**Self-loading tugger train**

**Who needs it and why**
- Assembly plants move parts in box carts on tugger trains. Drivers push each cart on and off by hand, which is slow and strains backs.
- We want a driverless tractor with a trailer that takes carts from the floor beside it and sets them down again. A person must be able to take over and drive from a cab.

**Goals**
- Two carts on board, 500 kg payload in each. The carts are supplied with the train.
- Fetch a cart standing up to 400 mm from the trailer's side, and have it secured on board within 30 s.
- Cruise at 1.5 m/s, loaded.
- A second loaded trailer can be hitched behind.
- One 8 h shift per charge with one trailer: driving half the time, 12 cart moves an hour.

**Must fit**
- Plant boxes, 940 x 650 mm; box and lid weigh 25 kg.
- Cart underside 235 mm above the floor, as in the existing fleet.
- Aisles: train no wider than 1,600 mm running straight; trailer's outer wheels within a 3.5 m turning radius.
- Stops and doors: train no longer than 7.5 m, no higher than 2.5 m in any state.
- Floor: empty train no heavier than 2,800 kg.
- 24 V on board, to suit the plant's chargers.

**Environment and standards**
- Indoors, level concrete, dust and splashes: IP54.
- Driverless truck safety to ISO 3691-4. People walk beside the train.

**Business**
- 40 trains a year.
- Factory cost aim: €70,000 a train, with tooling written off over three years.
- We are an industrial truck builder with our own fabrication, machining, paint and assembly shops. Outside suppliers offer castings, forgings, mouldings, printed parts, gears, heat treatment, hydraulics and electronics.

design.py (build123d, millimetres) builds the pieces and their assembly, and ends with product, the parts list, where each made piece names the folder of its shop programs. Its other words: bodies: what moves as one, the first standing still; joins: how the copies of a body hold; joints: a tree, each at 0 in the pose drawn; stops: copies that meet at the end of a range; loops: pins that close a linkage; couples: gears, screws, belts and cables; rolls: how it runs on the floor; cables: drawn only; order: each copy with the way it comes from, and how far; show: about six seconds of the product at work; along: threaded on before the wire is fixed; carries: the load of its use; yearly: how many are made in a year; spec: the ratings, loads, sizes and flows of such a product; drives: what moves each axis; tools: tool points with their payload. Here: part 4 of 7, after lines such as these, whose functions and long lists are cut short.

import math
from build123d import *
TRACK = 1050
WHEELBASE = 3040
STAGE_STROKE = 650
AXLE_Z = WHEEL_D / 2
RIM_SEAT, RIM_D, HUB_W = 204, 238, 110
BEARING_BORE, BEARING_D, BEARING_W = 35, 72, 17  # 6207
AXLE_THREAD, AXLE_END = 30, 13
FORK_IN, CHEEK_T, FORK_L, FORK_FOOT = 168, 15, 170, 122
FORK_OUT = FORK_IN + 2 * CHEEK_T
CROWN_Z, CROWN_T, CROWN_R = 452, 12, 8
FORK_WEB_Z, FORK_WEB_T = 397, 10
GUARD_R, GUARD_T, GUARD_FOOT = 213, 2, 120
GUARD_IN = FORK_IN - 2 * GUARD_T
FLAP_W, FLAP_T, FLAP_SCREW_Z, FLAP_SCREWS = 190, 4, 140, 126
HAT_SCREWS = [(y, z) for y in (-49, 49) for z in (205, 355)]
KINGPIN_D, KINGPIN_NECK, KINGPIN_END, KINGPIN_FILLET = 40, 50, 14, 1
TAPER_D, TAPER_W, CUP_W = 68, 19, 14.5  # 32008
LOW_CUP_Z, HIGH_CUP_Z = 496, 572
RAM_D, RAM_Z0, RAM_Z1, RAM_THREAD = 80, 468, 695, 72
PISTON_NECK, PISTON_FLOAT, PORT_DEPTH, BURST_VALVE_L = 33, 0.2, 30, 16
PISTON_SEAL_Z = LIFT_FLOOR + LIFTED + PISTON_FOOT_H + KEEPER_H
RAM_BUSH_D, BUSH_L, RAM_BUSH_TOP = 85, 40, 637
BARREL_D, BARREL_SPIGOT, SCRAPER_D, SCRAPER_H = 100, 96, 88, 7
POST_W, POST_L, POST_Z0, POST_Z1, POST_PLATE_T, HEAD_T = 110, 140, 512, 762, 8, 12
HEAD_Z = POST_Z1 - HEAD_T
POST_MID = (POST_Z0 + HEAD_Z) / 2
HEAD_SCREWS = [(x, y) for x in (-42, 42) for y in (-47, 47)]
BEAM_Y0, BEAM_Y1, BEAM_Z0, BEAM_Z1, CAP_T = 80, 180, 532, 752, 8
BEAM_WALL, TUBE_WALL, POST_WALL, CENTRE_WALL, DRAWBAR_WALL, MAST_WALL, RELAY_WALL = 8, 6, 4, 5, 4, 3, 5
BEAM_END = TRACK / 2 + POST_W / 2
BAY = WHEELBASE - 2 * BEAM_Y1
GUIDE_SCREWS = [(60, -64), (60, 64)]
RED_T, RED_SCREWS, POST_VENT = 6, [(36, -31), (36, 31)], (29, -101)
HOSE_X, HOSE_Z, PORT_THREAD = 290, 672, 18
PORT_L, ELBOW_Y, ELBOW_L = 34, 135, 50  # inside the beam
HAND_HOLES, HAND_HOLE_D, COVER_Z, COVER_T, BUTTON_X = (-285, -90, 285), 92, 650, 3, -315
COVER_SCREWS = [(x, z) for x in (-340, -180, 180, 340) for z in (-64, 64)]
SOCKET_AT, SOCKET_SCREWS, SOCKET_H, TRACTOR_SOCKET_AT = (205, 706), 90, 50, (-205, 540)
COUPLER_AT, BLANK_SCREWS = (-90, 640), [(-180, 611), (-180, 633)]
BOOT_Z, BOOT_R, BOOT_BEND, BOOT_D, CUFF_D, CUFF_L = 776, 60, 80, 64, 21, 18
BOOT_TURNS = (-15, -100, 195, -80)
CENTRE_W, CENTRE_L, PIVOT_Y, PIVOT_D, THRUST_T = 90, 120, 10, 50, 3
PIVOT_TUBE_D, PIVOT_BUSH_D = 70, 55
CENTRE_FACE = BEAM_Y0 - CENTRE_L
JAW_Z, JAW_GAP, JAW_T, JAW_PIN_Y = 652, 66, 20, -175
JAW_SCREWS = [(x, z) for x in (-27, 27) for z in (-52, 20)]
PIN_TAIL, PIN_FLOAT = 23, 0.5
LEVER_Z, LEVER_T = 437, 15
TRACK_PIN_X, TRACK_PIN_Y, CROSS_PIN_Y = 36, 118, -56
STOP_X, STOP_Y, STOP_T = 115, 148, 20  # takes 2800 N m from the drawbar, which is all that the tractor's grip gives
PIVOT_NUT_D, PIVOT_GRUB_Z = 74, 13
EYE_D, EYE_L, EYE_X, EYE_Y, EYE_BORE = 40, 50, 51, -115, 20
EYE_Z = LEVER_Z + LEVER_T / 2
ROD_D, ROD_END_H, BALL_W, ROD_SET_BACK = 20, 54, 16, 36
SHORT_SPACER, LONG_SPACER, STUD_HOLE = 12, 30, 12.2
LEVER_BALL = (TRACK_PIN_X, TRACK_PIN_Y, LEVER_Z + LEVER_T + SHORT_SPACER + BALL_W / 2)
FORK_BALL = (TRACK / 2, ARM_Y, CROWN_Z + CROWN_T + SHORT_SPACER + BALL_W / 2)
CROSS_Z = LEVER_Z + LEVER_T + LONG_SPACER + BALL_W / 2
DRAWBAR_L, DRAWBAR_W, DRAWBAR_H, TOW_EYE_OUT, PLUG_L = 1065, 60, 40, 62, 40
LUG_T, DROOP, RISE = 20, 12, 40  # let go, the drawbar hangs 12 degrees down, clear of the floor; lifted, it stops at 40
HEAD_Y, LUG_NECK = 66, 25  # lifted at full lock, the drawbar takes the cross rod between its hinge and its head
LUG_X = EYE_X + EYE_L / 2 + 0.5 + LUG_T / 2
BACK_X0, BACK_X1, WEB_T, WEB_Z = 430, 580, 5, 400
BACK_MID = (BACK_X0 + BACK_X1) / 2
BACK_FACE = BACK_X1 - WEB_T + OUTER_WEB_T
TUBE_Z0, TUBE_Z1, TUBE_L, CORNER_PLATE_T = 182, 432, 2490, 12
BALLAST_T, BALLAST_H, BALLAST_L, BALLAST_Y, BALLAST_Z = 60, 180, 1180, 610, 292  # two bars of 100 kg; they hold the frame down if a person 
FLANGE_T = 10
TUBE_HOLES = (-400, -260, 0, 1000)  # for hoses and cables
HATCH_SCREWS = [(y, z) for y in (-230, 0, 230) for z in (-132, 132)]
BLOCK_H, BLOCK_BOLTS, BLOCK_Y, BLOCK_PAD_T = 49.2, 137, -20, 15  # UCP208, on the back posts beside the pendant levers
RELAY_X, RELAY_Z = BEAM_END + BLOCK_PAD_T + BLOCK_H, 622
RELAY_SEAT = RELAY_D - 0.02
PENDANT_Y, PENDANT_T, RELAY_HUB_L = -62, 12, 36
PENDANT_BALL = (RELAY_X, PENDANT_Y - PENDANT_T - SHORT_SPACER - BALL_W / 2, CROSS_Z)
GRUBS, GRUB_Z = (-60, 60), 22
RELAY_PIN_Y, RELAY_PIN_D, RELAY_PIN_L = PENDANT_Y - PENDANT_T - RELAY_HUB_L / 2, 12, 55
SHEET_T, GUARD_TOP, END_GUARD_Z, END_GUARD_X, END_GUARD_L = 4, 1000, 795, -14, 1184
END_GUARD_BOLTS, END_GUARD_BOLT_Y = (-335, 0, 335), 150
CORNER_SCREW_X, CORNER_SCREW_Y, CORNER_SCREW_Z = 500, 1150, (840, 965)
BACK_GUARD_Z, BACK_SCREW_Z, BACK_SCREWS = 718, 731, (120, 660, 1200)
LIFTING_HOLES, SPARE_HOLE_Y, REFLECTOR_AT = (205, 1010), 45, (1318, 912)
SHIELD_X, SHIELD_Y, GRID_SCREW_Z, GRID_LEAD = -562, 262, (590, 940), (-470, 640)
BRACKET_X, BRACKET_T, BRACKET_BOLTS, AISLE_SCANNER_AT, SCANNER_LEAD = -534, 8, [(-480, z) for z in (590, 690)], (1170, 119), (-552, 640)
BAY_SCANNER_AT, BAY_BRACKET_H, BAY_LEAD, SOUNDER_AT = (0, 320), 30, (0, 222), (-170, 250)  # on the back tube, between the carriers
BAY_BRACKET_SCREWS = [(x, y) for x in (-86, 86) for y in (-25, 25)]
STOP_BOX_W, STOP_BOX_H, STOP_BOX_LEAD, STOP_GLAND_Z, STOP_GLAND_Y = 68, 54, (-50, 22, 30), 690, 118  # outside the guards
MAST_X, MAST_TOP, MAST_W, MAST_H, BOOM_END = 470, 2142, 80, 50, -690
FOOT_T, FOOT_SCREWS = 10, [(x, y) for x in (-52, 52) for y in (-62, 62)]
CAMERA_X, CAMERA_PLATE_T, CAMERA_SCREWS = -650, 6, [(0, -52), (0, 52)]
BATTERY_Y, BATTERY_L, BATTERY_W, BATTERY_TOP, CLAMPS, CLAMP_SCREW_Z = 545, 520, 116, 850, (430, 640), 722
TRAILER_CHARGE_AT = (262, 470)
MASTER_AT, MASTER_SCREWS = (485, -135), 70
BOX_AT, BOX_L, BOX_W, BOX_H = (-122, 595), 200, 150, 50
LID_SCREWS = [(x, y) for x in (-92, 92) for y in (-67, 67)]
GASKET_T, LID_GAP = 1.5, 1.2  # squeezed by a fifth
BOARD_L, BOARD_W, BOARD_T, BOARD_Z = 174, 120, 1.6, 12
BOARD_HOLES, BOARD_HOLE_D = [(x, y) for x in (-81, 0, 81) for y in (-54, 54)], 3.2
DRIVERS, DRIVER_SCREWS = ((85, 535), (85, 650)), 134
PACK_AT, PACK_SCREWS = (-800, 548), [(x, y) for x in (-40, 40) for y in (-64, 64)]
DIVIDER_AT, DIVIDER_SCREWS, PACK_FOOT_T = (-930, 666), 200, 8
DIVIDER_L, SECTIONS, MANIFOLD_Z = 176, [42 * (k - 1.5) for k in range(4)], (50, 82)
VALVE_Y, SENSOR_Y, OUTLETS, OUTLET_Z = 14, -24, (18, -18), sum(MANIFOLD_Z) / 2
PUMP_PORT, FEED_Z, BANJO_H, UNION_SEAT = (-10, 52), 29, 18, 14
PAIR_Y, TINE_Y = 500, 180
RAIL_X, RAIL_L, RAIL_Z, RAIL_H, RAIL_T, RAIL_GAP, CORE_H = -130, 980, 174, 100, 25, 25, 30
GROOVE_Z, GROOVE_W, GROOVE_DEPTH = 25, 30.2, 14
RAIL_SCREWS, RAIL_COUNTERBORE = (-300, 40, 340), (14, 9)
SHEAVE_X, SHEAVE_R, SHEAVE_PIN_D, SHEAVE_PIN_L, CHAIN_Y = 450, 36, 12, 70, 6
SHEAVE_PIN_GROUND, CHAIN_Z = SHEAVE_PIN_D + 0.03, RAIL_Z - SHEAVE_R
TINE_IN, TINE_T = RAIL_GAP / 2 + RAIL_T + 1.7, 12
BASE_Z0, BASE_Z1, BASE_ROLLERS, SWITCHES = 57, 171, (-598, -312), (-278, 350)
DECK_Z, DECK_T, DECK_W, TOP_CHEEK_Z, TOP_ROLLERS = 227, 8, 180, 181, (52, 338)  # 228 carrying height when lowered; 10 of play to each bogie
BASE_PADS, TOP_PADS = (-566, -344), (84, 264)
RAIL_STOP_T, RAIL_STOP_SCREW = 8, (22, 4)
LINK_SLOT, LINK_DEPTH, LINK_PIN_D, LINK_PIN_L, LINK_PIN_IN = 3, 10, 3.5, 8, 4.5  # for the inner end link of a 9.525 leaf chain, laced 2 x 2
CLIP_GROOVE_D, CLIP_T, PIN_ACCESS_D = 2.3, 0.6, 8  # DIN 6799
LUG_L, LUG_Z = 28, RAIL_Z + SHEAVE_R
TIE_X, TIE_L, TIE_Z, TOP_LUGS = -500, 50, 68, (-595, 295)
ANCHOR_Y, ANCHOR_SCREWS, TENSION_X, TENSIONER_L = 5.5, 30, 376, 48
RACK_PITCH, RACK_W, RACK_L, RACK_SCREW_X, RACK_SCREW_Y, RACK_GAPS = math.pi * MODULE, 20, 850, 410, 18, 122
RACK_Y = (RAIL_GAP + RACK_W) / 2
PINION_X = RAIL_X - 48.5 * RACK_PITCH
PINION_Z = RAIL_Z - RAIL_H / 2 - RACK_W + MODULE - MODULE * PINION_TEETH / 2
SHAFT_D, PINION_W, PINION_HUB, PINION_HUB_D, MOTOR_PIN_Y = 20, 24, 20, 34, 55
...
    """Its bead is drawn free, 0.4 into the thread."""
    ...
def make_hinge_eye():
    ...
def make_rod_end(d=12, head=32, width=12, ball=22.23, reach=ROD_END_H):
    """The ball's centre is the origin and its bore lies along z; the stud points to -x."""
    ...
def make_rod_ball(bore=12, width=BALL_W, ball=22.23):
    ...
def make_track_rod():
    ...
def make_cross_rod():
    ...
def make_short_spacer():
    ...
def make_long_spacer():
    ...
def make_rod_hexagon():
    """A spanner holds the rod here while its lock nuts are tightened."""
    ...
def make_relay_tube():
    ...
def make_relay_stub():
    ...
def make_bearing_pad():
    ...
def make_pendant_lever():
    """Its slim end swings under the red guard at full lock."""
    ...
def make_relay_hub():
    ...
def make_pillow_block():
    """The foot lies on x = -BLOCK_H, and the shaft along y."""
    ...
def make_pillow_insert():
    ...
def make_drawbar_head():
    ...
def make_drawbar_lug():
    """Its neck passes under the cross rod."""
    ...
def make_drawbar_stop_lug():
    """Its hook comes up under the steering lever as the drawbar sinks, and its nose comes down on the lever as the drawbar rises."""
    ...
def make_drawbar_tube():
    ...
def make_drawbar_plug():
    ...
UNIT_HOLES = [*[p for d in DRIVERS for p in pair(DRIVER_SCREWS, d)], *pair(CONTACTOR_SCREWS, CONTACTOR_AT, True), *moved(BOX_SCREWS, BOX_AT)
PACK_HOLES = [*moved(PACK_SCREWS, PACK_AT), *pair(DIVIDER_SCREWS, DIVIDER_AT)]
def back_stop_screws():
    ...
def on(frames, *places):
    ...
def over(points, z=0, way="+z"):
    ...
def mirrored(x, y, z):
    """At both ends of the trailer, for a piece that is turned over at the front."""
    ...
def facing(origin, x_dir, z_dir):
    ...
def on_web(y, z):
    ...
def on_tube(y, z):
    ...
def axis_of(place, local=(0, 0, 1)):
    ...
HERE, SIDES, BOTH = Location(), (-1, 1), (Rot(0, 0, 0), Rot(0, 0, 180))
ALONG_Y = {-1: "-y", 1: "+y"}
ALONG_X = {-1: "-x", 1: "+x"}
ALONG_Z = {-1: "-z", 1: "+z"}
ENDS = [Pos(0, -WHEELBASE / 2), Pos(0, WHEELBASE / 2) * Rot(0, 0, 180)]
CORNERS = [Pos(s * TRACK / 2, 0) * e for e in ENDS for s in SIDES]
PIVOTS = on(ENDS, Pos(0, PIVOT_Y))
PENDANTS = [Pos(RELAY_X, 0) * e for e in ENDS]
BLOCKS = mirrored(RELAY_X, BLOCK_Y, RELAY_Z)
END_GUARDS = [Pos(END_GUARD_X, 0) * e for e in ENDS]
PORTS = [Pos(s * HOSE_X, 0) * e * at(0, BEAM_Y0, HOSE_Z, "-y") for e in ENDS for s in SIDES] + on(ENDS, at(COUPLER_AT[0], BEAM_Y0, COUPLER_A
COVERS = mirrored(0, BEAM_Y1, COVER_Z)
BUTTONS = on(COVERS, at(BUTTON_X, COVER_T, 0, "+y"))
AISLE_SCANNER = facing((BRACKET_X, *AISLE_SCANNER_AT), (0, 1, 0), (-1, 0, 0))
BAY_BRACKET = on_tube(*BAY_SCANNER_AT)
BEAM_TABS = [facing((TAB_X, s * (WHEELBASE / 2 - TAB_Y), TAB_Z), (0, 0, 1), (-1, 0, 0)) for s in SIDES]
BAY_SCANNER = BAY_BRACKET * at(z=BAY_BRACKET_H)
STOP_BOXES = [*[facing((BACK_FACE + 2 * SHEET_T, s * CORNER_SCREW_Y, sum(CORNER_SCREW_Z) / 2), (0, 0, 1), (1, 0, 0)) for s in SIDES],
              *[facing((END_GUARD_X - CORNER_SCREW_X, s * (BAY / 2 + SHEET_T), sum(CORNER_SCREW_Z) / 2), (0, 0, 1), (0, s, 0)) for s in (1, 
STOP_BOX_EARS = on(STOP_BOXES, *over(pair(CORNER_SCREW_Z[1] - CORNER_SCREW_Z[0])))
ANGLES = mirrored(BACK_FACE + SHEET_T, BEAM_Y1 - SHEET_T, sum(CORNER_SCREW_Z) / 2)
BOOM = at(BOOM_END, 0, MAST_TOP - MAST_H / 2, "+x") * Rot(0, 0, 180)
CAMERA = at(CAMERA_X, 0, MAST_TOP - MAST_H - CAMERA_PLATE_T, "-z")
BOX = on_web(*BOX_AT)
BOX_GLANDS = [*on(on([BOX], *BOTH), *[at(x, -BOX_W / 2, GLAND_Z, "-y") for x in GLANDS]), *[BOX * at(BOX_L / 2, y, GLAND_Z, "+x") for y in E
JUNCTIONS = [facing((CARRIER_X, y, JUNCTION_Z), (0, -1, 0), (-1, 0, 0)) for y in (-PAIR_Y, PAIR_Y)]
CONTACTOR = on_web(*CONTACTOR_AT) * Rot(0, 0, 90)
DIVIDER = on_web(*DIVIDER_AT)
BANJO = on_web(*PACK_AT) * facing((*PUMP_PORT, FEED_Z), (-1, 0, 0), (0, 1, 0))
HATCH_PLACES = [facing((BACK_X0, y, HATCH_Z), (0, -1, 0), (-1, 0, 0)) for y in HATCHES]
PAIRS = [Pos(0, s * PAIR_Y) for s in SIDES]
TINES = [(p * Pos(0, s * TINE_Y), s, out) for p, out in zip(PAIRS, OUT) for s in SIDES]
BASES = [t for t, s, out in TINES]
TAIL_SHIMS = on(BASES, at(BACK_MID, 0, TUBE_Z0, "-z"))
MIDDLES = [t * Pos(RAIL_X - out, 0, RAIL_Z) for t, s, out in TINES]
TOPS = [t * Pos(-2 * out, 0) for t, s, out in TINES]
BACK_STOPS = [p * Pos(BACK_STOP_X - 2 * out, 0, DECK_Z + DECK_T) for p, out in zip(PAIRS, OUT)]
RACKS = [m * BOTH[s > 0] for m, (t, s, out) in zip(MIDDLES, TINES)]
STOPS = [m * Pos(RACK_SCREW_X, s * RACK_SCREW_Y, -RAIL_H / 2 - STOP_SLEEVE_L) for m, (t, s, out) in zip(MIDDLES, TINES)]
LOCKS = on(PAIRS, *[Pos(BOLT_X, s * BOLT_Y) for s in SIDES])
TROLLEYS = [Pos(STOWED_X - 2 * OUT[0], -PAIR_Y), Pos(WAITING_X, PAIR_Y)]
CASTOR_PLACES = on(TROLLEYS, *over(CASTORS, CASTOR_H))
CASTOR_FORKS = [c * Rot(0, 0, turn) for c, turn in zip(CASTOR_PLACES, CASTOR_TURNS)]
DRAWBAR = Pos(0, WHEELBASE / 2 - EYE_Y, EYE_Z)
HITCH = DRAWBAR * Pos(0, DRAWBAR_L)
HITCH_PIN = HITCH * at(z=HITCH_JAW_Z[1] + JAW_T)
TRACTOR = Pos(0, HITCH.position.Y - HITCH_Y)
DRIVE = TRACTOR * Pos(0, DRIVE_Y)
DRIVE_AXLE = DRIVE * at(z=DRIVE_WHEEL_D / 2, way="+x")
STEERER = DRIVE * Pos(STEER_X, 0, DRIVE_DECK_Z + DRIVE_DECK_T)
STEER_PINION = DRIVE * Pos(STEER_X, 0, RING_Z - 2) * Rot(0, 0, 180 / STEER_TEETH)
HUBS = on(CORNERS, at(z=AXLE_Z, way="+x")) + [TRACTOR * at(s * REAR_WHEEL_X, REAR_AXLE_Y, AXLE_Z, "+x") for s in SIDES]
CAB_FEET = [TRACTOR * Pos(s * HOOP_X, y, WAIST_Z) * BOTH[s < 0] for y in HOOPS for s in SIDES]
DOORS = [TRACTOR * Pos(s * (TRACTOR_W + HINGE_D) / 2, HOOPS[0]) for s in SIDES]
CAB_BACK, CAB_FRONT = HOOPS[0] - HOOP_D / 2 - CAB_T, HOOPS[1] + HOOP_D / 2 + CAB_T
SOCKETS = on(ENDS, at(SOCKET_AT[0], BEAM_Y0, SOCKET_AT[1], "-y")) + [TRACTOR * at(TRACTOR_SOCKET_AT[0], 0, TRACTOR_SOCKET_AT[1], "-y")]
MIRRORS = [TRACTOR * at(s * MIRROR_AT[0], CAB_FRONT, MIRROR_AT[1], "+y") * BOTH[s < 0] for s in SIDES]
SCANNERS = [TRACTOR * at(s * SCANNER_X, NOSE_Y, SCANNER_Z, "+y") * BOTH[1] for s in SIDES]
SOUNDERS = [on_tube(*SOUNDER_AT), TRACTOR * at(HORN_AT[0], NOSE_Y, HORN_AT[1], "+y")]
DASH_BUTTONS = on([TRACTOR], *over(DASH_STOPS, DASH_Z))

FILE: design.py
COWL_LUGS = [TRACTOR * at(s * (TRACTOR_W / 2 - 2), COWL_LUG_Y, z, ALONG_X[s]) for z in (DRIVE_DECK_Z + DRIVE_DECK_T + COWL_LUG_H / 2, DASH_Z - DASH_T - COWL_LUG_H / 2) for s in SIDES]
LATCHES = [d * facing((-s * CAB_T / 2, *LATCH_AT), (0, 1, 0), (-s, 0, 0)) for d, s in zip(DOORS, SIDES)]
HANDLES = [d * place for d, s in zip(DOORS, SIDES) for place in (facing((s * CAB_T / 2, *HANDLE_AT), (0, 0, 1), (s, 0, 0)), facing((-s * CAB_T / 2, *PULL_AT), (0, 1, 0), (-s, 0, 0)))]


def on_tractor(spot, y):
    """On a cross wall of the tractor, facing its rear."""
    return TRACTOR * at(spot[0], y, spot[1], "-y")


CHARGES = [on_tractor(CHARGE_AT, 0), facing((BACK_FACE, *TRAILER_CHARGE_AT), (0, 1, 0), (1, 0, 0))]
CORNER_BOLTS = [Pos(CORNER_SCREW_X, 0) * e * at(0, BEAM_Y1, z, "+y") for e in END_GUARDS for z in CORNER_SCREW_Z]
SHIELD_BOLTS = on(ENDS[:1], *[at(END_GUARD_X - CORNER_SCREW_X, BEAM_Y1, z, "+y") for z in CORNER_SCREW_Z])
CAB_FITTINGS = [*[on_tractor(p, CAB_BACK) for p in (*moved(BEACON_SCREWS, BEACON_AT), *pair(FITTING_SCREWS / 2, WIPER_AT), *pair(LAMP_SCREWS, LAMP_AT))],
                *on(MIRRORS, *over(pair(FITTING_SCREWS / 2, upright=True)))]
BASE_STUDS = on(BASES, *[at(x, s * TINE_IN, RAIL_Z - GROOVE_Z, ALONG_Y[-s]) for x in BASE_ROLLERS for s in SIDES])
TOP_STUDS = on(TOPS, *[at(x, s * TINE_IN, RAIL_Z + GROOVE_Z, ALONG_Y[-s]) for x in TOP_ROLLERS for s in SIDES])
SIDE_PADS = [p for tines, pads, z in ((BASES, BASE_PADS, RAIL_Z - GROOVE_Z), (TOPS, TOP_PADS, RAIL_Z + GROOVE_Z)) for p in on(tines, *[at(x, s * TINE_IN, z, ALONG_Y[-s]) for x in pads for s in SIDES])]
RAIL_STOPS = on(on(MIDDLES, *BOTH), facing((RAIL_L / 2, 0, 0), (0, 1, 0), (1, 0, 0)))
TORQUE_ARMS = on(PAIRS, at(PINION_X, -MOTOR_FLANGE_Y, PINION_Z, "-y"))
TENSIONERS = on(BASES, at(TENSION_X, -CHAIN_Y, CHAIN_Z, "+x"))
LUGS = on(TOPS, *[at(x, s * CHAIN_Y) * BOTH[s < 0] for x, s in zip(TOP_LUGS, (1, -1))])
LINK_PINS = on([*on(BASES, at(TIE_X + TIE_L / 2 - LINK_PIN_IN, CHAIN_Y, CHAIN_Z)), *on(BASES, at(TENSION_X - TENSIONER_L + LINK_PIN_IN, -CHAIN_Y, CHAIN_Z) * BOTH[1]),
                *on(LUGS, at(LUG_L / 2 - LINK_PIN_IN, 0, LUG_Z))], facing((0, LINK_PIN_L / 2, 0), (0, 0, -1), (0, 1, 0)))
STEERING_WHEEL = on_tractor(COLUMN_AT, FASCIA) * Location((0, 0, 26), (-55, 0, 0)) * at(z=170.2)

# Each rod joins a ball on a steering lever to one on a fork or a pendant lever
TRACK_BALLS = [(Pos(s * LEVER_BALL[0], 0) * e * Pos(0, *LEVER_BALL[1:]), Pos(s * FORK_BALL[0], 0) * e * Pos(0, *FORK_BALL[1:])) for e in ENDS for s in SIDES]
CROSS_BALLS = [(e * Pos(0, CROSS_PIN_Y, CROSS_Z), p * at(0, *PENDANT_BALL[1:], "-y")) for e, p in zip(ENDS, PENDANTS)]
ROD_BALLS = TRACK_BALLS + CROSS_BALLS
RODS = [facing((a.position + b.position) / 2, b.position - a.position, (0, 0, 1)) for a, b in ROD_BALLS]
ROD_ENDS = [facing(b.position, b.position - a.position, axis_of(b)) for ends in ROD_BALLS for a, b in (ends[::-1], ends)]
SHORT_BALLS = [b for ends in TRACK_BALLS for b in ends] + [b for a, b in CROSS_BALLS]
LONG_BALLS = [a for a, b in CROSS_BALLS]
# The two sides of each ball's stack: (head, nut). Under the end beam the bolts stand on their heads
STUDS = [(b * at(z=BALL_W / 2), b * at(z=-BALL_W / 2 - stack, way="-z"))[::turn] for b, stack, turn in
         zip(SHORT_BALLS + LONG_BALLS, 4 * [SHORT_SPACER + LEVER_T, SHORT_SPACER + CROWN_T] + 2 * [SHORT_SPACER + PENDANT_T] + 2 * [LONG_SPACER + LEVER_T], 4 * [-1, 1] + 4 * [1])]

PLACES = {
    # wheels
    "Tyre": HUBS,
    "Rim": HUBS,
    "Wheel bearing inner": on(HUBS, *[at(z=s * (HUB_W / 2 - BEARING_W), way=ALONG_Z[s]) for s in SIDES]),
    "Wheel bearing outer": on(HUBS, *[at(z=s * (HUB_W / 2 - BEARING_W), way=ALONG_Z[s]) for s in SIDES]),
    "Hub spacer": on(HUBS, at(z=BEARING_W - HUB_W / 2)),
    "Axle spacer": on(HUBS, *[at(z=s * HUB_W / 2, way=ALONG_Z[s]) for s in SIDES]),
    "Axle": HUBS,
    "Axle nut": [h * at(z=s * ((FORK_IN if k < 4 else GUARD_IN) / 2 + CHEEK_T), way=ALONG_Z[s]) for k, h in enumerate(HUBS) for s in SIDES],
    "Fork cheek": on(CORNERS, *[at(s * (FORK_IN + CHEEK_T) / 2) for s in SIDES]),
    "Fork crown": on(CORNERS, at(z=CROWN_Z)),
    "Fork web": on(CORNERS, at(z=FORK_WEB_Z)),
    "Kingpin": CORNERS,
    "Guard side": on(CORNERS, *[at(s * (FORK_IN - GUARD_T) / 2) for s in SIDES]),
    "Guard hoop": CORNERS,
    "Guard rib": on(CORNERS, *[at(z=AXLE_Z) * Rot(s * 21, 0, 0) * at(z=GUARD_R) for s in SIDES]),
    "Flap": on(CORNERS, *BOTH),
    "Flap strip": on(on(CORNERS, *BOTH), at(0, GUARD_R + FLAP_T, FLAP_SCREW_Z, "+y")),
    "Flap screw": on(on(CORNERS, *BOTH), *[at(s * FLAP_SCREWS / 2, GUARD_R + FLAP_T + GUARD_T, FLAP_SCREW_Z, "+y") for s in SIDES]),
    "Axle cover": on(on(CORNERS, *BOTH), at(FORK_OUT / 2)),
    "Axle cover screw": on(on(CORNERS, *BOTH), *[at(FORK_OUT / 2 + GUARD_T, y, z, "+x") for y, z in HAT_SCREWS]),
    # lift rams
    "Taper cup": on(CORNERS, at(z=LOW_CUP_Z, way="-z"), at(z=HIGH_CUP_Z)),
    "Taper cone": on(CORNERS, at(z=LOW_CUP_Z, way="-z"), at(z=HIGH_CUP_Z)),
    "Kingpin seal": on(CORNERS, at(z=RAM_Z0 + 0.5)),
    "Kingpin nut": on(CORNERS, at(z=HIGH_CUP_Z + TAPER_W)),
    "Ram sleeve": CORNERS,
    "Ram bush": on(CORNERS, at(z=RAM_BUSH_TOP, way="-z"), at(z=POST_Z0 + SCRAPER_H + 1 + BUSH_L, way="-z")),
    "Ram scraper": on(CORNERS, at(z=POST_Z0)),
    "Lift cylinder": CORNERS,
    "Lift piston": CORNERS,
    "Piston seal": on(CORNERS, at(z=PISTON_SEAL_Z + 0.5)),
    "Seal keeper": on(CORNERS, at(z=PISTON_SEAL_Z, way="-z")),
    "Head plate": on(CORNERS, at(z=HEAD_Z)),
    "Head screw": on(CORNERS, *over(HEAD_SCREWS, POST_Z1)),
    "Piston nut": on(CORNERS, at(z=POST_Z1 + PISTON_FLOAT)),
    "Burst valve": on(CORNERS, at(z=BOOT_Z + 11 - PORT_DEPTH)),
    "Hose nipple": on(CORNERS, at(z=BOOT_Z + 10)),
    "Boot": [c * at(z=BOOT_Z) * Rot(0, 0, turn) for c, turn in zip(CORNERS, BOOT_TURNS)],
    "Boot clip": [c * at(z=BOOT_Z + 1) * Rot(0, 0, turn) for c, turn in zip(CORNERS, BOOT_TURNS)],
    "Cuff clip": [c * at(z=BOOT_Z) * Rot(0, 0, turn) * along_boot(BOOT_BEND) * at(z=CUFF_L - 10) for c, turn in zip(CORNERS, BOOT_TURNS)],
    # end modules
    "Rear beam": ENDS[:1],
    "Front beam": ENDS[1:],
    "Beam cap": on(ENDS, *[at(s * (BEAM_END - CAP_T / 2)) for s in SIDES]),
    "Beam tab": BEAM_TABS,
    "Beam tab screw": BEAM_TABS,
    "Beam cover": COVERS,
    "Cover screw": [*on(COVERS, *[at(x, COVER_T, z, "+y") for x, z in COVER_SCREWS]), *on(ENDS, *[at(x, BEAM_Y0, z, "-y") for x, z in BLANK_SCREWS])],
    "Open post": mirrored(-TRACK / 2, 0, POST_MID),
    "Back post": mirrored(TRACK / 2, 0, POST_MID),
    "Post nut": [end * at(s * TRACK / 2 - POST_W / 2 + POST_WALL, y, z, "+x") for end in mirrored(0, 0, POST_MID) for s, screws in zip(SIDES, (GUIDE_SCREWS, RED_SCREWS)) for y, z in screws],
    "Post plate": on(CORNERS, at(z=POST_Z0), at(z=HEAD_Z - POST_PLATE_T)),
    "Post barrel": CORNERS,
    "Bearing pad": mirrored(BEAM_END, BLOCK_Y, RELAY_Z),
    "Centre post": ENDS,
    "Jaw nut": on(ENDS, *[at(x, CENTRE_FACE + CENTRE_WALL, JAW_Z + z, "+y") for x, z in JAW_SCREWS]),
    "Centre plate": on(ENDS, at(z=POST_Z0), at(z=POST_Z1 - POST_PLATE_T)),
    "Pivot tube": on(PIVOTS, at(z=(POST_Z0 + POST_Z1) / 2)),
    "Pivot bush": on(PIVOTS, at(z=POST_Z0 + BUSH_L, way="-z"), at(z=POST_Z1 - BUSH_L)),
    "Lock stop": on(ENDS, at(0, STOP_Y)),
    "Entry guide": mirrored(-BEAM_END, 0, POST_MID),
    "Guide screw": on(mirrored(-BEAM_END - SHEET_T, 0, POST_MID), *[at(0, y, z, "-x") for y, z in GUIDE_SCREWS]),
    "Relay guard": mirrored((TRACK - POST_W) / 2, 0, POST_MID),
    "Relay guard screw": on(mirrored((TRACK - POST_W) / 2 - RED_T, 0, POST_MID), *[at(0, y, z, "-x") for y, z in RED_SCREWS]),
    "Jaw plate": on(ENDS, at(0, CENTRE_FACE, JAW_Z)),
    "Jaw bar": on(ENDS, *[at(z=JAW_Z + s * (JAW_GAP + JAW_T) / 2) for s in SIDES]),
    "Jaw washer": on(ENDS, *[at(x, CENTRE_FACE - 10, JAW_Z + z, "-y") for x, z in JAW_SCREWS]),
    "Jaw screw": on(ENDS, *[at(x, CENTRE_FACE - 11.6, JAW_Z + z, "-y") for x, z in JAW_SCREWS]),
    "Jaw pin": on(ENDS, at(0, JAW_PIN_Y, JAW_Z + JAW_GAP / 2 + JAW_T)),
    "Pin nut": [*on(ENDS, at(0, JAW_PIN_Y, JAW_Z - JAW_GAP / 2 - JAW_T - PIN_FLOAT, "-z")), DRAWBAR * at(LUG_X + LUG_T / 2 + PIN_FLOAT, way="+x")],
    "Socket": SOCKETS,
    "Cable plug": on(SOCKETS[1:], at(z=SOCKET_H)),
    "Loop plug": on(SOCKETS[:1], at(z=SOCKET_H)),
    "Charge socket": CHARGES,
    "Socket screw": on(SOCKETS + CHARGES, *over(pair(SOCKET_SCREWS), 5)),
    "Coupler": PORTS[4:],
    "Bulkhead nipple": PORTS[:4],
    "Bulkhead nut": on(PORTS, at(z=-BEAM_WALL, way="-z")),
    "Hose elbow": [facing((p * at(z=12 - PORT_L)).position, (1, 0, 0), -axis_of(p)) for p in PORTS],
    # steering
    "Steering lever": on(ENDS, at(z=LEVER_Z)),
    "Pivot shaft": PIVOTS,
    "Hinge eye": on(ENDS, *[at(s * (EYE_X - EYE_L / 2), EYE_Y, EYE_Z, ALONG_X[s]) for s in SIDES]),
    "Thrust washer": on(PIVOTS, at(z=POST_Z0 - THRUST_T - 0.05), at(z=POST_Z1)),
    "Pivot nut": on(PIVOTS, at(z=POST_Z1 + THRUST_T)),
    "Pivot grub": on(PIVOTS, at(-45 / 2 - 12, 0, POST_Z1 + THRUST_T + PIVOT_GRUB_Z, "-x")),
    "Pivot cap": on(PIVOTS, at(z=POST_Z1 + 27)),
    "Track rod": RODS[:4],
    "Cross rod": RODS[4:],
    "Rod hexagon": on(RODS, at(way="+x")),
    "Rod end": ROD_ENDS,
    "Rod ball": [b for ends in ROD_BALLS for b in ends],
    "Rod nut": [r * at(s * round((b.position - a.position).length - 2 * ROD_SET_BACK) / 2, way=ALONG_X[s]) for r, (a, b) in zip(RODS, ROD_BALLS) for s in SIDES],
    "Short spacer": on(SHORT_BALLS, at(z=-BALL_W / 2 - SHORT_SPACER)),
    "Long spacer": on(LONG_BALLS, at(z=-BALL_W / 2 - LONG_SPACER)),
    "Short ball bolt": [head for head, nut in STUDS[:10]],
    "Long ball bolt": [head for head, nut in STUDS[10:]],
    "Ball nut": [nut for head, nut in STUDS],
    "Relay tube": [at(RELAY_X, 0, RELAY_Z)],
    "Relay stub": on(mirrored(RELAY_X, 0, RELAY_Z), at(way="+y")),
    "Pendant lever": on(PENDANTS, at(0, PENDANT_Y, RELAY_Z)),
    "Relay hub": on(PENDANTS, at(0, PENDANT_Y - PENDANT_T, RELAY_Z, "-y")),
    "Relay pin": on(PENDANTS, at(0, RELAY_PIN_Y, RELAY_Z + RELAY_PIN_L / 2, "-z")),
    "Pillow block": BLOCKS,
    "Pillow insert": on(BLOCKS, at(way="+y")),
    "Grub screw": on(BLOCKS, *[at(way="+y") * Rot(0, 0, turn) * at(RELAY_SEAT / 2 + 6, 0, GRUB_Z, "+x") for turn in GRUBS]),
    "Pillow washer": on(BLOCKS, *[at(18 - BLOCK_H, 0, s * BLOCK_BOLTS / 2, "+x") for s in SIDES]),
    "Pillow bolt": on(BLOCKS, *[at(21 - BLOCK_H, 0, s * BLOCK_BOLTS / 2, "+x") for s in SIDES]),
    "Drawbar head": [DRAWBAR * at(0, HEAD_Y)],
    "Drawbar lug": [DRAWBAR * at(s * LUG_X) for s in SIDES],
    "Drawbar stop lug": [DRAWBAR],
    "Drawbar tube": [DRAWBAR],
    "Drawbar plug": [HITCH * at(0, -TOW_EYE_OUT, way="-y")],
    "Drawbar pin": [DRAWBAR * at(-LUG_X - LUG_T / 2, way="-x")],
    "Tow eye": [HITCH * Rot(0, 0, 90)],
    "Tow ball": [HITCH],
    "Tow eye nut": [HITCH * at(0, -TOW_EYE_OUT, way="+y")],
    # back beam, guards and mast
    "Back tube": [HERE],
    "Inner web": [at(BACK_X0)],
    "Outer web": [at(BACK_X1 - WEB_T)],
    "Ballast": [at(BACK_X1 - WEB_T, s * BALLAST_Y, BALLAST_Z) for s in SIDES],
    "Web nut": [at(BACK_X0 + WEB_T, y, CLAMP_SCREW_Z, "+x") for y in CLAMPS],
    "Tube grommet": [*over([(BACK_MID, y) for y in TUBE_HOLES], TUBE_Z1), *on(PAIRS, at(BACK_X0 + WEB_T, 0, CARRIER_CABLE_Z, "-x"))],
    "Beam grommet": [Pos(BACK_MID, 0) * e * at(0, BEAM_Y1, HOSE_Z, "+y") for e in ENDS],
    "Top flange": [at(z=BEAM_Z1 - FLANGE_T)],
    "Corner plate": [at(0, s * (TUBE_L + CORNER_PLATE_T) / 2) for s in SIDES],
    "Corner floor": [at(BACK_MID, s * (BAY + TUBE_L + 2 * CORNER_PLATE_T) / 4, BEAM_Z0 + 45) for s in SIDES],
    "Carrier pad": on(PAIRS, at(CARRIER_X + CARRIER_T + SHIM_T)),
    "Hatch cover": HATCH_PLACES,
    "Hatch screw": on(HATCH_PLACES, *over(HATCH_SCREWS, 2)),
    "End guard": END_GUARDS,
    "Guard spacer": on(END_GUARDS, *[at(x, END_GUARD_BOLT_Y, BEAM_Z1) for x in END_GUARD_BOLTS]),
    "End guard stud": on(END_GUARDS, *[at(x, END_GUARD_BOLT_Y, BEAM_Z1 - BEAM_WALL + 70) for x in END_GUARD_BOLTS]),
    "End guard nut": on(END_GUARDS, *[at(x, END_GUARD_BOLT_Y, END_GUARD_Z + SHEET_T) for x in END_GUARD_BOLTS]),
    "Back guard": on([at(BACK_FACE + SHEET_T / 2)], *BOTH),
    "Back guard screw": [at(BACK_FACE + SHEET_T, s * y, BACK_SCREW_Z, "+x") for s in SIDES for y in BACK_SCREWS],
    "Corner angle": ANGLES,
    "Side reflector": [at(BACK_FACE + 2 * SHEET_T, s * REFLECTOR_AT[0], REFLECTOR_AT[1], "+x") for s in SIDES],
    "Corner screw": [*CORNER_BOLTS, *on(STOP_BOX_EARS[4:6], at(z=-SHEET_T, way="-z"))],
    "Corner nut": [*on(CORNER_BOLTS, at(z=-2 * SHEET_T, way="-z")), *on(STOP_BOX_EARS, at(z=SHEET_T))],
    "Grid shield": ENDS[:1],
    "Light grid": on(ENDS[:1], at(SHIELD_X + 3, SHIELD_Y)),
    "Grid gland": on(ENDS[:1], at(GRID_LEAD[0], BEAM_Y1, GRID_LEAD[1], "+y")),
    "Shield screw": on(ENDS[:1], *[at(SHIELD_X, SHIELD_Y, z, "-x") for z in GRID_SCREW_Z]),
    "Scanner bracket": [at(0, BAY / 2)],
    "Bracket bolt": [at(x, BAY / 2 - BRACKET_T, z, "-y") for x, z in BRACKET_BOLTS],
    "Scanner gland": [at(SCANNER_LEAD[0], BAY / 2, SCANNER_LEAD[1], "-y"), on_tube(*BAY_LEAD)],
    "Bay bracket": [BAY_BRACKET],
    "Bay bracket screw": [*on([BAY_SCANNER], *over(pair(SCANNER_SCREWS), -SHEET_T, "-z")), *on([BAY_BRACKET], *over(BAY_BRACKET_SCREWS, SHEET_T))],
    "Sounder": SOUNDERS,
    "Sounder screw": on(SOUNDERS, *over(pair(FITTING_SCREWS), 4)),
    "Stop box": STOP_BOXES,
    "Stop box screw": [*on(STOP_BOX_EARS[:4], at(z=-2 * SHEET_T, way="-z")), *on(SHIELD_BOLTS, at(z=3))],
    "Stop gland": [*[at(BACK_FACE, s * CORNER_SCREW_Y - STOP_BOX_LEAD[1], STOP_GLAND_Z, "+x") for s in SIDES], *[at(END_GUARD_X - CORNER_SCREW_X + s * STOP_BOX_LEAD[1], s * (WHEELBASE / 2 - STOP_GLAND_Y), BEAM_Z1) for s in (1, -1)]],
    "Mast": [at(MAST_X, 0, BEAM_Z1 + FOOT_T)],
    "Boom": [BOOM],
    "Boom plug": [BOOM],
    "Mast foot": [at(BACK_MID, 0, BEAM_Z1)],
    "Mast bolt": over(moved(FOOT_SCREWS, (BACK_MID, 0)), BEAM_Z1 + FOOT_T),
    "Camera plate": [at(CAMERA_X, 0, MAST_TOP - MAST_H)],
    "Camera": [CAMERA],
    "Camera screw": on([CAMERA], *over(CAMERA_SCREWS, 4)),
    # electrics and hydraulics of the trailer
    "Battery": [at(BACK_MID, BATTERY_Y, TUBE_Z1)],
    "Battery clamp": [at(0, y) for y in CLAMPS],
    "Clamp screw": [place for y in CLAMPS for place in (at(BACK_X0 - 3, y, CLAMP_SCREW_Z, "-x"), at(BACK_MID, y, BATTERY_TOP + 3))],
    "Master switch": [at(*MASTER_AT, BEAM_Z1)],
    "Fork driver": [on_web(*d) for d in DRIVERS],
    "Contactor": [CONTACTOR],
    "Control box": [BOX],
    "Switch screw": over(pair(MASTER_SCREWS, MASTER_AT), BEAM_Z1 + 4),
    "Unit screw": [on_web(*p) * at(z=4) for p in UNIT_HOLES],
    "Controller board": [BOX * at(z=BOARD_Z)],
    "Board screw": on([BOX], *over(BOARD_HOLES, BOARD_Z + BOARD_T)),
    "Box gasket": [BOX * at(z=BOX_H)],
    "Box lid": [BOX * at(z=BOX_H + LID_GAP)],
    "Lid screw": on([BOX], *over(LID_SCREWS, BOX_H + LID_GAP + 2)),
    "Cable gland": BOX_GLANDS,
    "Gland nut": on(BOX_GLANDS, at(z=-4, way="-z")),
    "Power pack": [on_web(*PACK_AT)],
    "Flow divider": [DIVIDER],
    "Holding valve": on([DIVIDER], *[at(x, VALVE_Y, MANIFOLD_Z[1]) for x in SECTIONS]),
    "Pressure sensor": on([DIVIDER], *[at(x, SENSOR_Y, MANIFOLD_Z[1]) for x in SECTIONS]),
    "Hose end": on([DIVIDER], *[at(-s * DIVIDER_L / 2, y, OUTLET_Z, ALONG_X[-s]) for s in SIDES for y in OUTLETS]),
    "Pipe union": [DIVIDER * at(-DIVIDER_L / 2, 0, FEED_Z, "-x")],
    "Banjo union": [BANJO],
    "Feed pipe": [BANJO * at(UNION_SEAT, 0, BANJO_H)],
    "Pack screw": [on_web(*p) * at(z=PACK_FOOT_T) for p in PACK_HOLES],
    # telescopic forks
    "Carrier plate": on(PAIRS, at(CARRIER_X)),
    "Carrier washer": on(PAIRS, *[at(CARRIER_X, y, z, "-x") for y, z in CARRIER_BOLTS]),
    "Carrier bolt": on(PAIRS, *[at(CARRIER_X - 3, y, z, "-x") for y, z in CARRIER_BOLTS]),
    "Carrier shim": on(PAIRS, *[at(CARRIER_X + CARRIER_T, 0, z) for z in CARRIER_ROWS]),
    "Tail shim": TAIL_SHIMS,
    "Shim screw": on(TAIL_SHIMS, *over(pair(TAIL_SHIM_SCREWS), SHIM_T)),
    "Base cheek": on(BASES, *[at(0, s * (TINE_IN + TINE_T / 2)) for s in SIDES]),
    "Tine tie": on(BASES, at(TIE_X, 0, TIE_Z)),
    "Anchor block": on(BASES, at(TIE_X, ANCHOR_Y, TIE_Z + TINE_T)),
    "Anchor screw": on(BASES, *over(pair(ANCHOR_SCREWS, (TIE_X, ANCHOR_Y)), TIE_Z, "-z")),
    "Tension plate": on(BASES, at(TENSION_X)),
    "Chain anchor": TENSIONERS,
    "Tension nut": on(TENSIONERS, at(way="-z"), at(z=TINE_T)),
    "Stop block": [*[t * at(RAIL_X + RACK_SCREW_X - STAGE_STROKE - STOP_SLEEVE_D / 2, s * (TINE_IN - 14), RAIL_Z - RAIL_H / 2 - STOP_SLEEVE_L + 1) for t, s, out in TINES],
                   *[TRACTOR * at(0, WELL_Y, SILL_Z + 12) * turn * at(-TRACTION_BATTERY_W / 2 - 1) for turn in BOTH]],
    "Motor bridge": PAIRS,
    "Lock sleeve": LOCKS,
    "Lock bolt": LOCKS,
    "Lock actuator": on(LOCKS, at(z=ACTUATOR_Z)),
    "Actuator rod": on(LOCKS, at(z=ACTUATOR_Z)),
    "Base roller": BASE_STUDS,
    "Base roller nut": on(BASE_STUDS, at(z=-TINE_T, way="-z")),
    "Buffer": on(BASES, at(CARRIER_X, 0, BUFFER_Z, "-x")),
    "Proximity switch": on(BASES[::2], *[at(x, TINE_IN + TINE_T, RAIL_Z - RAIL_H / 2 + 5, "+y") for x in SWITCHES]),
    "Height sensor": on(PAIRS, at(BOLT_X, 0, BASE_Z1)),
    "Half rail": on(MIDDLES, *BOTH),
    "Rail core": MIDDLES,
    "Rail screw": on(on(MIDDLES, *BOTH), *[at(x, RAIL_GAP / 2 + RAIL_T - RAIL_COUNTERBORE[1], 0, "+y") for x in RAIL_SCREWS]),
    "Rail stop": RAIL_STOPS,
    "Rail stop screw": on(RAIL_STOPS, *over(pair(2 * RAIL_STOP_SCREW[0], (0, RAIL_STOP_SCREW[1])), RAIL_STOP_T)),

    "Rack": on(RACKS, at(0, RACK_Y, -RAIL_H / 2)),
    "Rack screw": on(RACKS, *over(pair(2 * RACK_SCREW_X, (0, RACK_SCREW_Y)), -RAIL_H / 2 - RACK_W, "-z")),
    "Stop sleeve": STOPS,
    "Stop screw": on(STOPS, at(way="-z")),
    "Sheave": on(MIDDLES, *[at(s * SHEAVE_X, way=ALONG_Y[s]) for s in SIDES]),
    "Sheave pin": on(MIDDLES, *[at(s * SHEAVE_X, -SHEAVE_PIN_L / 2, way="+y") for s in SIDES]),
    "Deck": on(TOPS, at(RAIL_X, 0, DECK_Z)),
    "Back stop": BACK_STOPS,
    "Back stop bolt": on(BACK_STOPS, *over(back_stop_screws(), TINE_T)),
    "Junction box": JUNCTIONS,
    "Junction screw": on(JUNCTIONS, *over(pair(JUNCTION_SCREWS), 4)),
    "Top cheek": on(TOPS, *[at(0, s * (TINE_IN + TINE_T / 2)) for s in SIDES]),
    "Chain lug": LUGS,
    "Chain pin": LINK_PINS,
    "Chain clip": on(LINK_PINS, at(z=-LINK_PIN_L - CLIP_T - 0.07)),
    "Top roller": TOP_STUDS,
    "Top roller nut": on(TOP_STUDS, at(z=-TINE_T, way="-z")),
    "Side pad": SIDE_PADS,
    "Side pad nut": on(SIDE_PADS, at(z=-TINE_T, way="-z")),
    "Pinion": on(PAIRS, *[at(PINION_X, s * PINION_Y, PINION_Z, ALONG_Y[s]) for s in SIDES]),
    "Shaft bush": on(PAIRS, *[at(PINION_X, s * (TINE_Y - TINE_IN + 1.5), PINION_Z, ALONG_Y[-s]) for s in SIDES]),
    "Cross shaft": on(PAIRS, at(PINION_X, 0, PINION_Z, "+y")),
    "Spring pin": [*on(PAIRS, *[at(PINION_X, y, PINION_Z + 16, "-z") for y in (-PINION_PIN_Y, MOTOR_PIN_Y, PINION_PIN_Y)]), STEER_PINION * at(0, -16, PINION_W + PINION_HUB / 2, "+y")],
    "Fork gearmotor": PAIRS,
    "Gearmotor output": on(PAIRS, at(PINION_X, 0, PINION_Z, "+y")),
    "Gearmotor screw": on(TORQUE_ARMS, *over(MOTOR_SCREWS, TORQUE_ARM_T)),
    "Torque arm": TORQUE_ARMS,
    "Torque bush": on(TORQUE_ARMS, at(TORQUE_ARM_L, 0, (TORQUE_ARM_T - TORQUE_BUSH_L) / 2)),
    "Torque pin": on(PAIRS, at(PINION_X + TORQUE_ARM_L, TINE_IN + TINE_T - TINE_Y, PINION_Z, "+y")),
    # trolleys
    "Trolley side": on(TROLLEYS, *[at(x, 0, TROLLEY_Z + TROLLEY_TUBE / 2, "+y") for x in TROLLEY_SIDES]),
    "Trolley end": on(TROLLEYS, *[at(0, a * CASTOR_Y + b * (CASTOR_PLATE[1] + TROLLEY_TUBE) / 2, (TROLLEY_Z + CASTOR_H) / 2, "+x") for a in SIDES for b in SIDES]),
    "Trolley link": on(TROLLEYS, *[at(a * (TROLLEY_W - TROLLEY_TUBE) / 2, b * CASTOR_Y, (TROLLEY_Z + CASTOR_H) / 2, "+y") * Rot(0, 0, 90) for a in SIDES for b in SIDES]),
    "Castor seat": CASTOR_PLACES,
    "Trolley corner": on(TROLLEYS, *[at(a * (TROLLEY_W / 2 - 4), b * (TROLLEY_L / 2 - 4), TROLLEY_Z) * Rot(0, 0, 90 * k) for k, (a, b) in enumerate(((1, 1), (-1, 1), (-1, -1), (1, -1)))]),
    "Castor plate": CASTOR_PLACES,
    "Castor fork": CASTOR_FORKS,
    "Castor brake": [CASTOR_FORKS[n] for n in BRAKED],
    "Castor wheel": on(CASTOR_FORKS, at(-CASTOR_TRAIL, 0, CASTOR_D / 2 - CASTOR_H, "+y"))[:7],
    "Antistatic wheel": on(CASTOR_FORKS, at(-CASTOR_TRAIL, 0, CASTOR_D / 2 - CASTOR_H, "+y"))[7:],
    "Castor bolt": on(CASTOR_PLACES, *over(CASTOR_BOLTS, -4, "-z")),
    "Pallet box": TROLLEYS,
    "Pallet lid": on(TROLLEYS, at(z=BIN_TOP)),
    # tractor
    "Tractor side": [TRACTOR * at(s * (TRACTOR_IN + CHEEK_T) / 2) for s in SIDES],
    "Wheel cheek": [TRACTOR * at(s * (REAR_WHEEL_X - (GUARD_IN + CHEEK_T) / 2)) for s in SIDES],
    "Rear plate": [TRACTOR],
    "Rear bulkhead": [TRACTOR * at(0, BULKHEADS[0])],
    "Middle bulkhead": [TRACTOR * at(0, BULKHEADS[1])],
    "Front bulkhead": [TRACTOR * at(0, BULKHEADS[2])],
    "Battery floor": [TRACTOR * at(0, WELL_Y, SILL_Z)],
    "Battery guide": on(on([TRACTOR * at(0, WELL_Y, SILL_Z + 12)], *BOTH), *over(pair(2 * GUIDE_X, (0, BULKHEADS[1] - WELL_Y)))),
    "Foot board": [TRACTOR * at(z=STEP_Z)],
    "Drive deck": [TRACTOR * at(z=DRIVE_DECK_Z)],
    "Gear guard": [TRACTOR],
    "Gear guard screw": on([TRACTOR], *over(GEAR_GUARD_SCREWS, DRIVE_DECK_Z - 3, "-z")),
    "Bulkhead grommet": [*[on_tractor((s * LANE_X, z), y) for y, z in zip(BULKHEADS, (HIGH_LANE, LOW_LANE, FRONT_LANE)) for s in SIDES], *on([TRACTOR], *over(pair(2 * LANE_X, (0, RISER_Y)), STEP_Z))],
    "Bumper": [TRACTOR * at(z=BUMPER_Z)],
    "Hitch jaw": [TRACTOR * at(z=EYE_Z + z + s * JAW_T / 2) for z, s in zip(HITCH_JAW_Z, SIDES)],
    "Hitch boss": [HITCH * at(z=z, way=ALONG_Z[-s]) for z, s in zip(HITCH_JAW_Z, SIDES)],
    "Hitch pin": [HITCH_PIN],
    "Hitch knob": [HITCH_PIN * at(z=KNOB_Z)],
    "Hitch clip": [HITCH_PIN * at(z=-HITCH_SHANK - 8)],
    "Cab lug": CAB_FEET,
    "Cowl": [TRACTOR * at(z=DRIVE_DECK_Z + DRIVE_DECK_T)],
    "Cowl lug": COWL_LUGS,
    "Cowl screw": on(COWL_LUGS, at(z=2)),
    "Dash": [TRACTOR],
    "Deck cover": [TRACTOR],
    "Seat plate": [TRACTOR],
    "Panel screw": [*on([TRACTOR], *over(DASH_SCREWS, DASH_Z)), *[on_tractor((x, WAIST_SCREW_Z), -2) for x in DECK_SCREWS],
                    *[TRACTOR * at(x, BULKHEADS[1] + BULKHEAD_T + SHEET_T, SEAT_SCREW_Z, "+y") for x in SEAT_SCREWS]],
    "Seat": [TRACTOR * at(z=SEAT_Z + SHEET_T)],
    "Seat bolt": on([TRACTOR], *over(SEAT_BOLTS, SEAT_Z, "-z")),
    "Cab foot": CAB_FEET,
    "Cab bolt": on(CAB_FEET, at(CAB_BOLT_X, 0, CAB_FOOT_T)),
    "Cab hoop": [TRACTOR * at(0, y) for y in HOOPS],
    "Roof": [TRACTOR],
    "Cab back": [TRACTOR * at(0, CAB_BACK + CAB_T)],
    "Cab front": [TRACTOR * at(0, CAB_FRONT - CAB_T)],
    "Rear window": [on_tractor((0, 0), CAB_BACK)],
    "Window trim": [on_tractor((0, 0), CAB_BACK - GLASS_T)],
    "Windscreen": [on_tractor((0, 0), CAB_FRONT + 4)],
    "Door": DOORS,
    "Door window": [d * facing((s * (CAB_T / 2 + 2) - 2, 0, 0), (0, 1, 0), (1, 0, 0)) for d, s in zip(DOORS, SIDES)],
    "Hinge pin": on(DOORS, *[at(z=z) for z in HINGE_Z]),
    "Hinge barrel": on(DOORS, *[at(z=z) for z in HINGE_Z]),
    "Door handle": HANDLES,
    "Handle screw": on(HANDLES, *over(pair(HANDLE_SCREWS), -CAB_T, "-z")),
    "Door magnet": [d * at(-s * CAB_T / 2, HOOPS[1] - HOOPS[0], z, ALONG_X[-s]) for d, s in zip(DOORS, SIDES) for z in MAGNET_Z],
    "Door latch": LATCHES,
    "Latch bolt": LATCHES,
    "Latch screw": on(LATCHES, *over(pair(LATCH_SCREWS, upright=True), -CAB_T, "-z")),
    "Latch keeper": on(LATCHES, at(z=LATCH_Z - 0.5)),
    "Beacon": [on_tractor(BEACON_AT, CAB_BACK)],
    "Work lamp": [on_tractor(LAMP_AT, CAB_BACK)],
    "Window clamp": [on_tractor(WINDOW_CLAMP_AT, CAB_BACK)],
    "Wiper grommet": [on_tractor(WIPER_LEAD, CAB_BACK)],
    "Cover cap": [on_tractor((s * CAPS_AT[0], CAPS_AT[1]), CAB_BACK) for s in SIDES],
    "Wiper motor": [on_tractor(WIPER_AT, CAB_BACK)],
    "Wiper arm": [on_tractor(WIPER_AT, CAB_BACK)],
    "Mirror": MIRRORS,
    "Cab screw": [*on(CAB_FITTINGS, at(z=3)), on_tractor(WINDOW_CLAMP_AT, CAB_BACK) * at(z=-CAB_T, way="-z")],
    "Cab nut": on(CAB_FITTINGS, at(z=-CAB_T, way="-z")),
    "Steering column": [on_tractor(COLUMN_AT, FASCIA)],
    "Steering wheel": [STEERING_WHEEL],
    "Touchscreen": [on_tractor(SCREEN_AT, FASCIA)],
    "Fascia screw": on([on_tractor(COLUMN_AT, FASCIA), on_tractor(SCREEN_AT, FASCIA)], *over(pair(FITTING_SCREWS), -DASH_T, "-z")),
    "Stop button": [on_tractor(STOP_AT, FASCIA), *BUTTONS, *DASH_BUTTONS, *on(STOP_BOXES, at(z=STOP_BOX_H))],
    "Stop button nut": [on_tractor(STOP_AT, FASCIA) * at(z=-DASH_T, way="-z"), *on(BUTTONS, at(z=-COVER_T, way="-z")), *on(DASH_BUTTONS, at(z=-DASH_T, way="-z"))],
    "Pedal": [TRACTOR * at(*PEDALS[0], STEP_Z)],
    "Brake pedal": [TRACTOR * at(*PEDALS[1], STEP_Z)],
    "Traction battery": [TRACTOR * at(0, WELL_Y, SILL_Z + 12)],
    "Traction inverter": [on_tractor(INVERTERS[0], BULKHEADS[0])],
    "Steering inverter": [on_tractor(INVERTERS[1], BULKHEADS[0])],
    "Computer": [on_tractor(COMPUTER_AT, BULKHEADS[0])],
    "Inverter screw": [*on([on_tractor(u, BULKHEADS[0]) for u in (*INVERTERS, COMPUTER_AT)], *over(pair(INVERTER_SCREWS), 4)),
                       *on(on([TRACTOR], *over(PEDALS, STEP_Z)), *over(pair(FITTING_SCREWS), 4))],
    "Scanner": [*SCANNERS, AISLE_SCANNER, BAY_SCANNER],
    "Scanner screw": [*on(SCANNERS, *over(pair(SCANNER_SCREWS), -BULKHEAD_T, "-z")), *on([AISLE_SCANNER], *over(pair(SCANNER_SCREWS), -BRACKET_T, "-z"))],
    "Slew outer": [DRIVE * at(z=DRIVE_DECK_Z - SLEW_H)],
    "Slew inner": [DRIVE * at(z=DRIVE_DECK_Z - SLEW_H)],
    "Slew bolt": on([DRIVE], *over(circle_of(SLEW_OUT, SLEW_SCREWS, 30), DRIVE_DECK_Z + DRIVE_DECK_T)),
    "Ring screw": on([DRIVE], *over(circle_of(SLEW_IN, SLEW_SCREWS), DRIVE_DECK_Z - 2)),
    "Ring gear": [DRIVE * at(z=RING_Z)],
    "Gearbox": [DRIVE],
    "Gearbox output": [DRIVE_AXLE],
    "Traction motor": [DRIVE * at(z=RING_Z + GEARBOX_SPIGOT_H)],
    "Motor brake": [DRIVE * at(z=RING_Z + GEARBOX_SPIGOT_H + 290)],
    "Drive wheel": [DRIVE_AXLE],
    "Wheel bolt": on([DRIVE_AXLE], *over(circle_of(WHEEL_STUD_R, 5), 8, "-z")),
    "Steering motor": [STEERER],
    "Steering shaft": [STEERER * Rot(0, 0, 180 / STEER_TEETH)],
    "Steering pinion": [STEER_PINION],
    "Steering motor screw": on([STEERER], *over(circle_of(STEER_SCREW_R, 4, 45), 10)),
}


def placed(piece, name):
    return [place * piece for place in PLACES[name]]


if __name__ == "__main__":
    assembly = Compound(children=[
        *placed(make_tyre(), "Tyre"),  # Tyre
        *placed(make_rim(), "Rim"),  # Rim
        *placed(make_wheel_bearing_inner(), "Wheel bearing inner"),  # Wheel bearing inner
        *placed(make_wheel_bearing_outer(), "Wheel bearing outer"),  # Wheel bearing outer
        *placed(make_hub_spacer(), "Hub spacer"),  # Hub spacer
        *placed(make_axle_spacer(), "Axle spacer"),  # Axle spacer
        *placed(make_axle(), "Axle"),  # Axle
        *placed(make_slotted_nut(AXLE_THREAD, 44, 10.9), "Axle nut"),  # Axle nut
        *placed(make_fork_cheek(), "Fork cheek"),  # Fork cheek
        *placed(make_fork_crown(), "Fork crown"),  # Fork crown
        *placed(make_fork_web(), "Fork web"),  # Fork web
        *placed(make_kingpin(), "Kingpin"),  # Kingpin
        *placed(make_guard_side(), "Guard side"),  # Guard side
        *placed(make_guard_hoop(), "Guard hoop"),  # Guard hoop
        *placed(make_guard_rib(), "Guard rib"),  # Guard rib
        *placed(make_flap(), "Flap"),  # Flap
        *placed(make_flap_strip(), "Flap strip"),  # Flap strip
        *placed(make_tapping_screw(4.8, 13), "Flap screw"),  # Flap screw
        *placed(make_axle_cover(), "Axle cover"),  # Axle cover
        *placed(make_screw("ISO7380", 5, 10), "Axle cover screw"),  # Axle cover screw
        *placed(make_taper_cup(), "Taper cup"),  # Taper cup
        *placed(make_taper_cone(), "Taper cone"),  # Taper cone
        *placed(make_kingpin_seal(), "Kingpin seal"),  # Kingpin seal
        *placed(make_slotted_nut(KINGPIN_D, 56, 11.3), "Kingpin nut"),  # Kingpin nut
        *placed(make_ram_sleeve(), "Ram sleeve"),  # Ram sleeve
        *placed(make_bush(RAM_D + 0.04, RAM_BUSH_D, BUSH_L), "Ram bush"),  # Ram bush
        *placed(make_ram_scraper(), "Ram scraper"),  # Ram scraper
        *placed(make_lift_cylinder(), "Lift cylinder"),  # Lift cylinder
        *placed(make_lift_piston(), "Lift piston"),  # Lift piston
        *placed(make_piston_seal(), "Piston seal"),  # Piston seal
        *placed(make_seal_keeper(), "Seal keeper"),  # Seal keeper
        *placed(make_head_plate(), "Head plate"),  # Head plate
        *placed(make_screw("ISO10642", 8, 20), "Head screw"),  # Head screw
        *placed(make_piston_nut(), "Piston nut"),  # Piston nut
        *placed(make_burst_valve(), "Burst valve"),  # Burst valve
        *placed(make_hose_nipple(), "Hose nipple"),  # Hose nipple
        *placed(make_boot(), "Boot"),  # Boot
        *placed(make_boot_clip(), "Boot clip"),  # Boot clip
        *placed(make_boot_clip(CUFF_D), "Cuff clip"),  # Cuff clip
        *placed(make_rear_beam(), "Rear beam"),  # Rear beam
        *placed(make_front_beam(), "Front beam"),  # Front beam
        *placed(make_beam_cap(), "Beam cap"),  # Beam cap
        *placed(make_beam_tab(), "Beam tab"),  # Beam tab
        *placed(make_screw("ISO4762", 8, 12), "Beam tab screw"),  # Beam tab screw
        *placed(make_beam_cover(), "Beam cover"),  # Beam cover
        *placed(make_screw("ISO7380", 6, 12), "Cover screw"),  # Cover screw
        *placed(make_open_post(), "Open post"),  # Open post
        *placed(make_back_post(), "Back post"),  # Back post
        *placed(make_nut(8, 14, 6.5), "Post nut"),  # Post nut
        *placed(make_post_plate(), "Post plate"),  # Post plate
        *placed(make_post_barrel(), "Post barrel"),  # Post barrel
        *placed(make_bearing_pad(), "Bearing pad"),  # Bearing pad
        *placed(make_centre_post(), "Centre post"),  # Centre post
        *placed(make_nut(8, 14, 6.5), "Jaw nut"),  # Jaw nut
        *placed(make_centre_plate(), "Centre plate"),  # Centre plate
        *placed(make_pivot_tube(), "Pivot tube"),  # Pivot tube
        *placed(make_bush(PIVOT_D + 0.04, PIVOT_BUSH_D, BUSH_L), "Pivot bush"),  # Pivot bush
        *placed(make_lock_stop(), "Lock stop"),  # Lock stop
        *placed(make_entry_guide(), "Entry guide"),  # Entry guide
        *placed(make_screw("ISO7380", 8, 16), "Guide screw"),  # Guide screw
        *placed(make_relay_guard(), "Relay guard"),  # Relay guard
        *placed(make_screw("ISO7380", 8, 20), "Relay guard screw"),  # Relay guard screw
        *placed(make_jaw_plate(), "Jaw plate"),  # Jaw plate
        *placed(make_jaw_bar(), "Jaw bar"),  # Jaw bar
        *placed(make_washer(8.4, 16, 1.6), "Jaw washer"),  # Jaw washer
        *placed(make_screw("ISO4017", 8, 25), "Jaw screw"),  # Jaw screw
        *placed(make_jaw_pin(), "Jaw pin"),  # Jaw pin
        *placed(make_nut(16, 24, 14.8, 4.8), "Pin nut"),  # Pin nut
        *placed(make_socket(), "Socket"),  # Socket
        *placed(make_plug(), "Cable plug"),  # Cable plug
        *placed(make_plug(), "Loop plug"),  # Loop plug
        *placed(make_charge_socket(), "Charge socket"),  # Charge socket
        *placed(make_screw("ISO4762", 6, 12), "Socket screw"),  # Socket screw
        *placed(make_coupler(), "Coupler"),  # Coupler
        *placed(make_hose_nipple(PORT_THREAD, 24, PORT_L), "Bulkhead nipple"),  # Bulkhead nipple
        *placed(make_nut(PORT_THREAD, 24, 6), "Bulkhead nut"),  # Bulkhead nut
        *placed(make_hose_elbow(), "Hose elbow"),  # Hose elbow
        *placed(make_steering_lever(), "Steering lever"),  # Steering lever
        *placed(make_pivot_shaft(), "Pivot shaft"),  # Pivot shaft
        *placed(make_hinge_eye(), "Hinge eye"),  # Hinge eye
        *placed(make_thrust_washer(), "Thrust washer"),  # Thrust washer
        *placed(make_pivot_nut(), "Pivot nut"),  # Pivot nut
        *placed(make_set_screw(8, 12), "Pivot grub"),  # Pivot grub
        *placed(make_pivot_cap(), "Pivot cap"),  # Pivot cap
        *placed(make_track_rod(), "Track rod"),  # Track rod
        *placed(make_cross_rod(), "Cross rod"),  # Cross rod
        *placed(make_rod_hexagon(), "Rod hexagon"),  # Rod hexagon
        *placed(make_rod_end(), "Rod end"),  # Rod end
        *placed(make_rod_ball(), "Rod ball"),  # Rod ball
        *placed(make_nut(12, 18, 6), "Rod nut"),  # Rod nut
        *placed(make_short_spacer(), "Short spacer"),  # Short spacer
        *placed(make_long_spacer(), "Long spacer"),  # Long spacer
        *placed(make_screw("ISO4017", 12, 60), "Short ball bolt"),  # Short ball bolt
        *placed(make_screw("ISO4017", 12, 80), "Long ball bolt"),  # Long ball bolt
        *placed(make_nut(12, 18, 10.8, 3.6), "Ball nut"),  # Ball nut
        *placed(make_relay_tube(), "Relay tube"),  # Relay tube
        *placed(make_relay_stub(), "Relay stub"),  # Relay stub
        *placed(make_pendant_lever(), "Pendant lever"),  # Pendant lever
        *placed(make_relay_hub(), "Relay hub"),  # Relay hub
        *placed(make_pin(RELAY_PIN_D, RELAY_PIN_L), "Relay pin"),  # Relay pin
        *placed(make_pillow_block(), "Pillow block"),  # Pillow block
        *placed(make_pillow_insert(), "Pillow insert"),  # Pillow insert
        *placed(make_set_screw(8, 6), "Grub screw"),  # Grub screw
        *placed(make_washer(17, 30, 3), "Pillow washer"),  # Pillow washer
        *placed(make_screw("ISO4017", 16, 35), "Pillow bolt"),  # Pillow bolt
        *placed(make_drawbar_head(), "Drawbar head"),  # Drawbar head
        *placed(make_drawbar_lug(), "Drawbar lug"),  # Drawbar lug
        *placed(make_drawbar_stop_lug(), "Drawbar stop lug"),  # Drawbar stop lug
        *placed(make_drawbar_tube(), "Drawbar tube"),  # Drawbar tube
        *placed(make_drawbar_plug(), "Drawbar plug"),  # Drawbar plug
        *placed(make_drawbar_pin(), "Drawbar pin"),  # Drawbar pin
        *placed(make_rod_end(24, 60, 22, 42.86, 94), "Tow eye"),  # Tow eye
        *placed(make_rod_ball(25, HITCH_BALL_W, 42.86), "Tow ball"),  # Tow ball
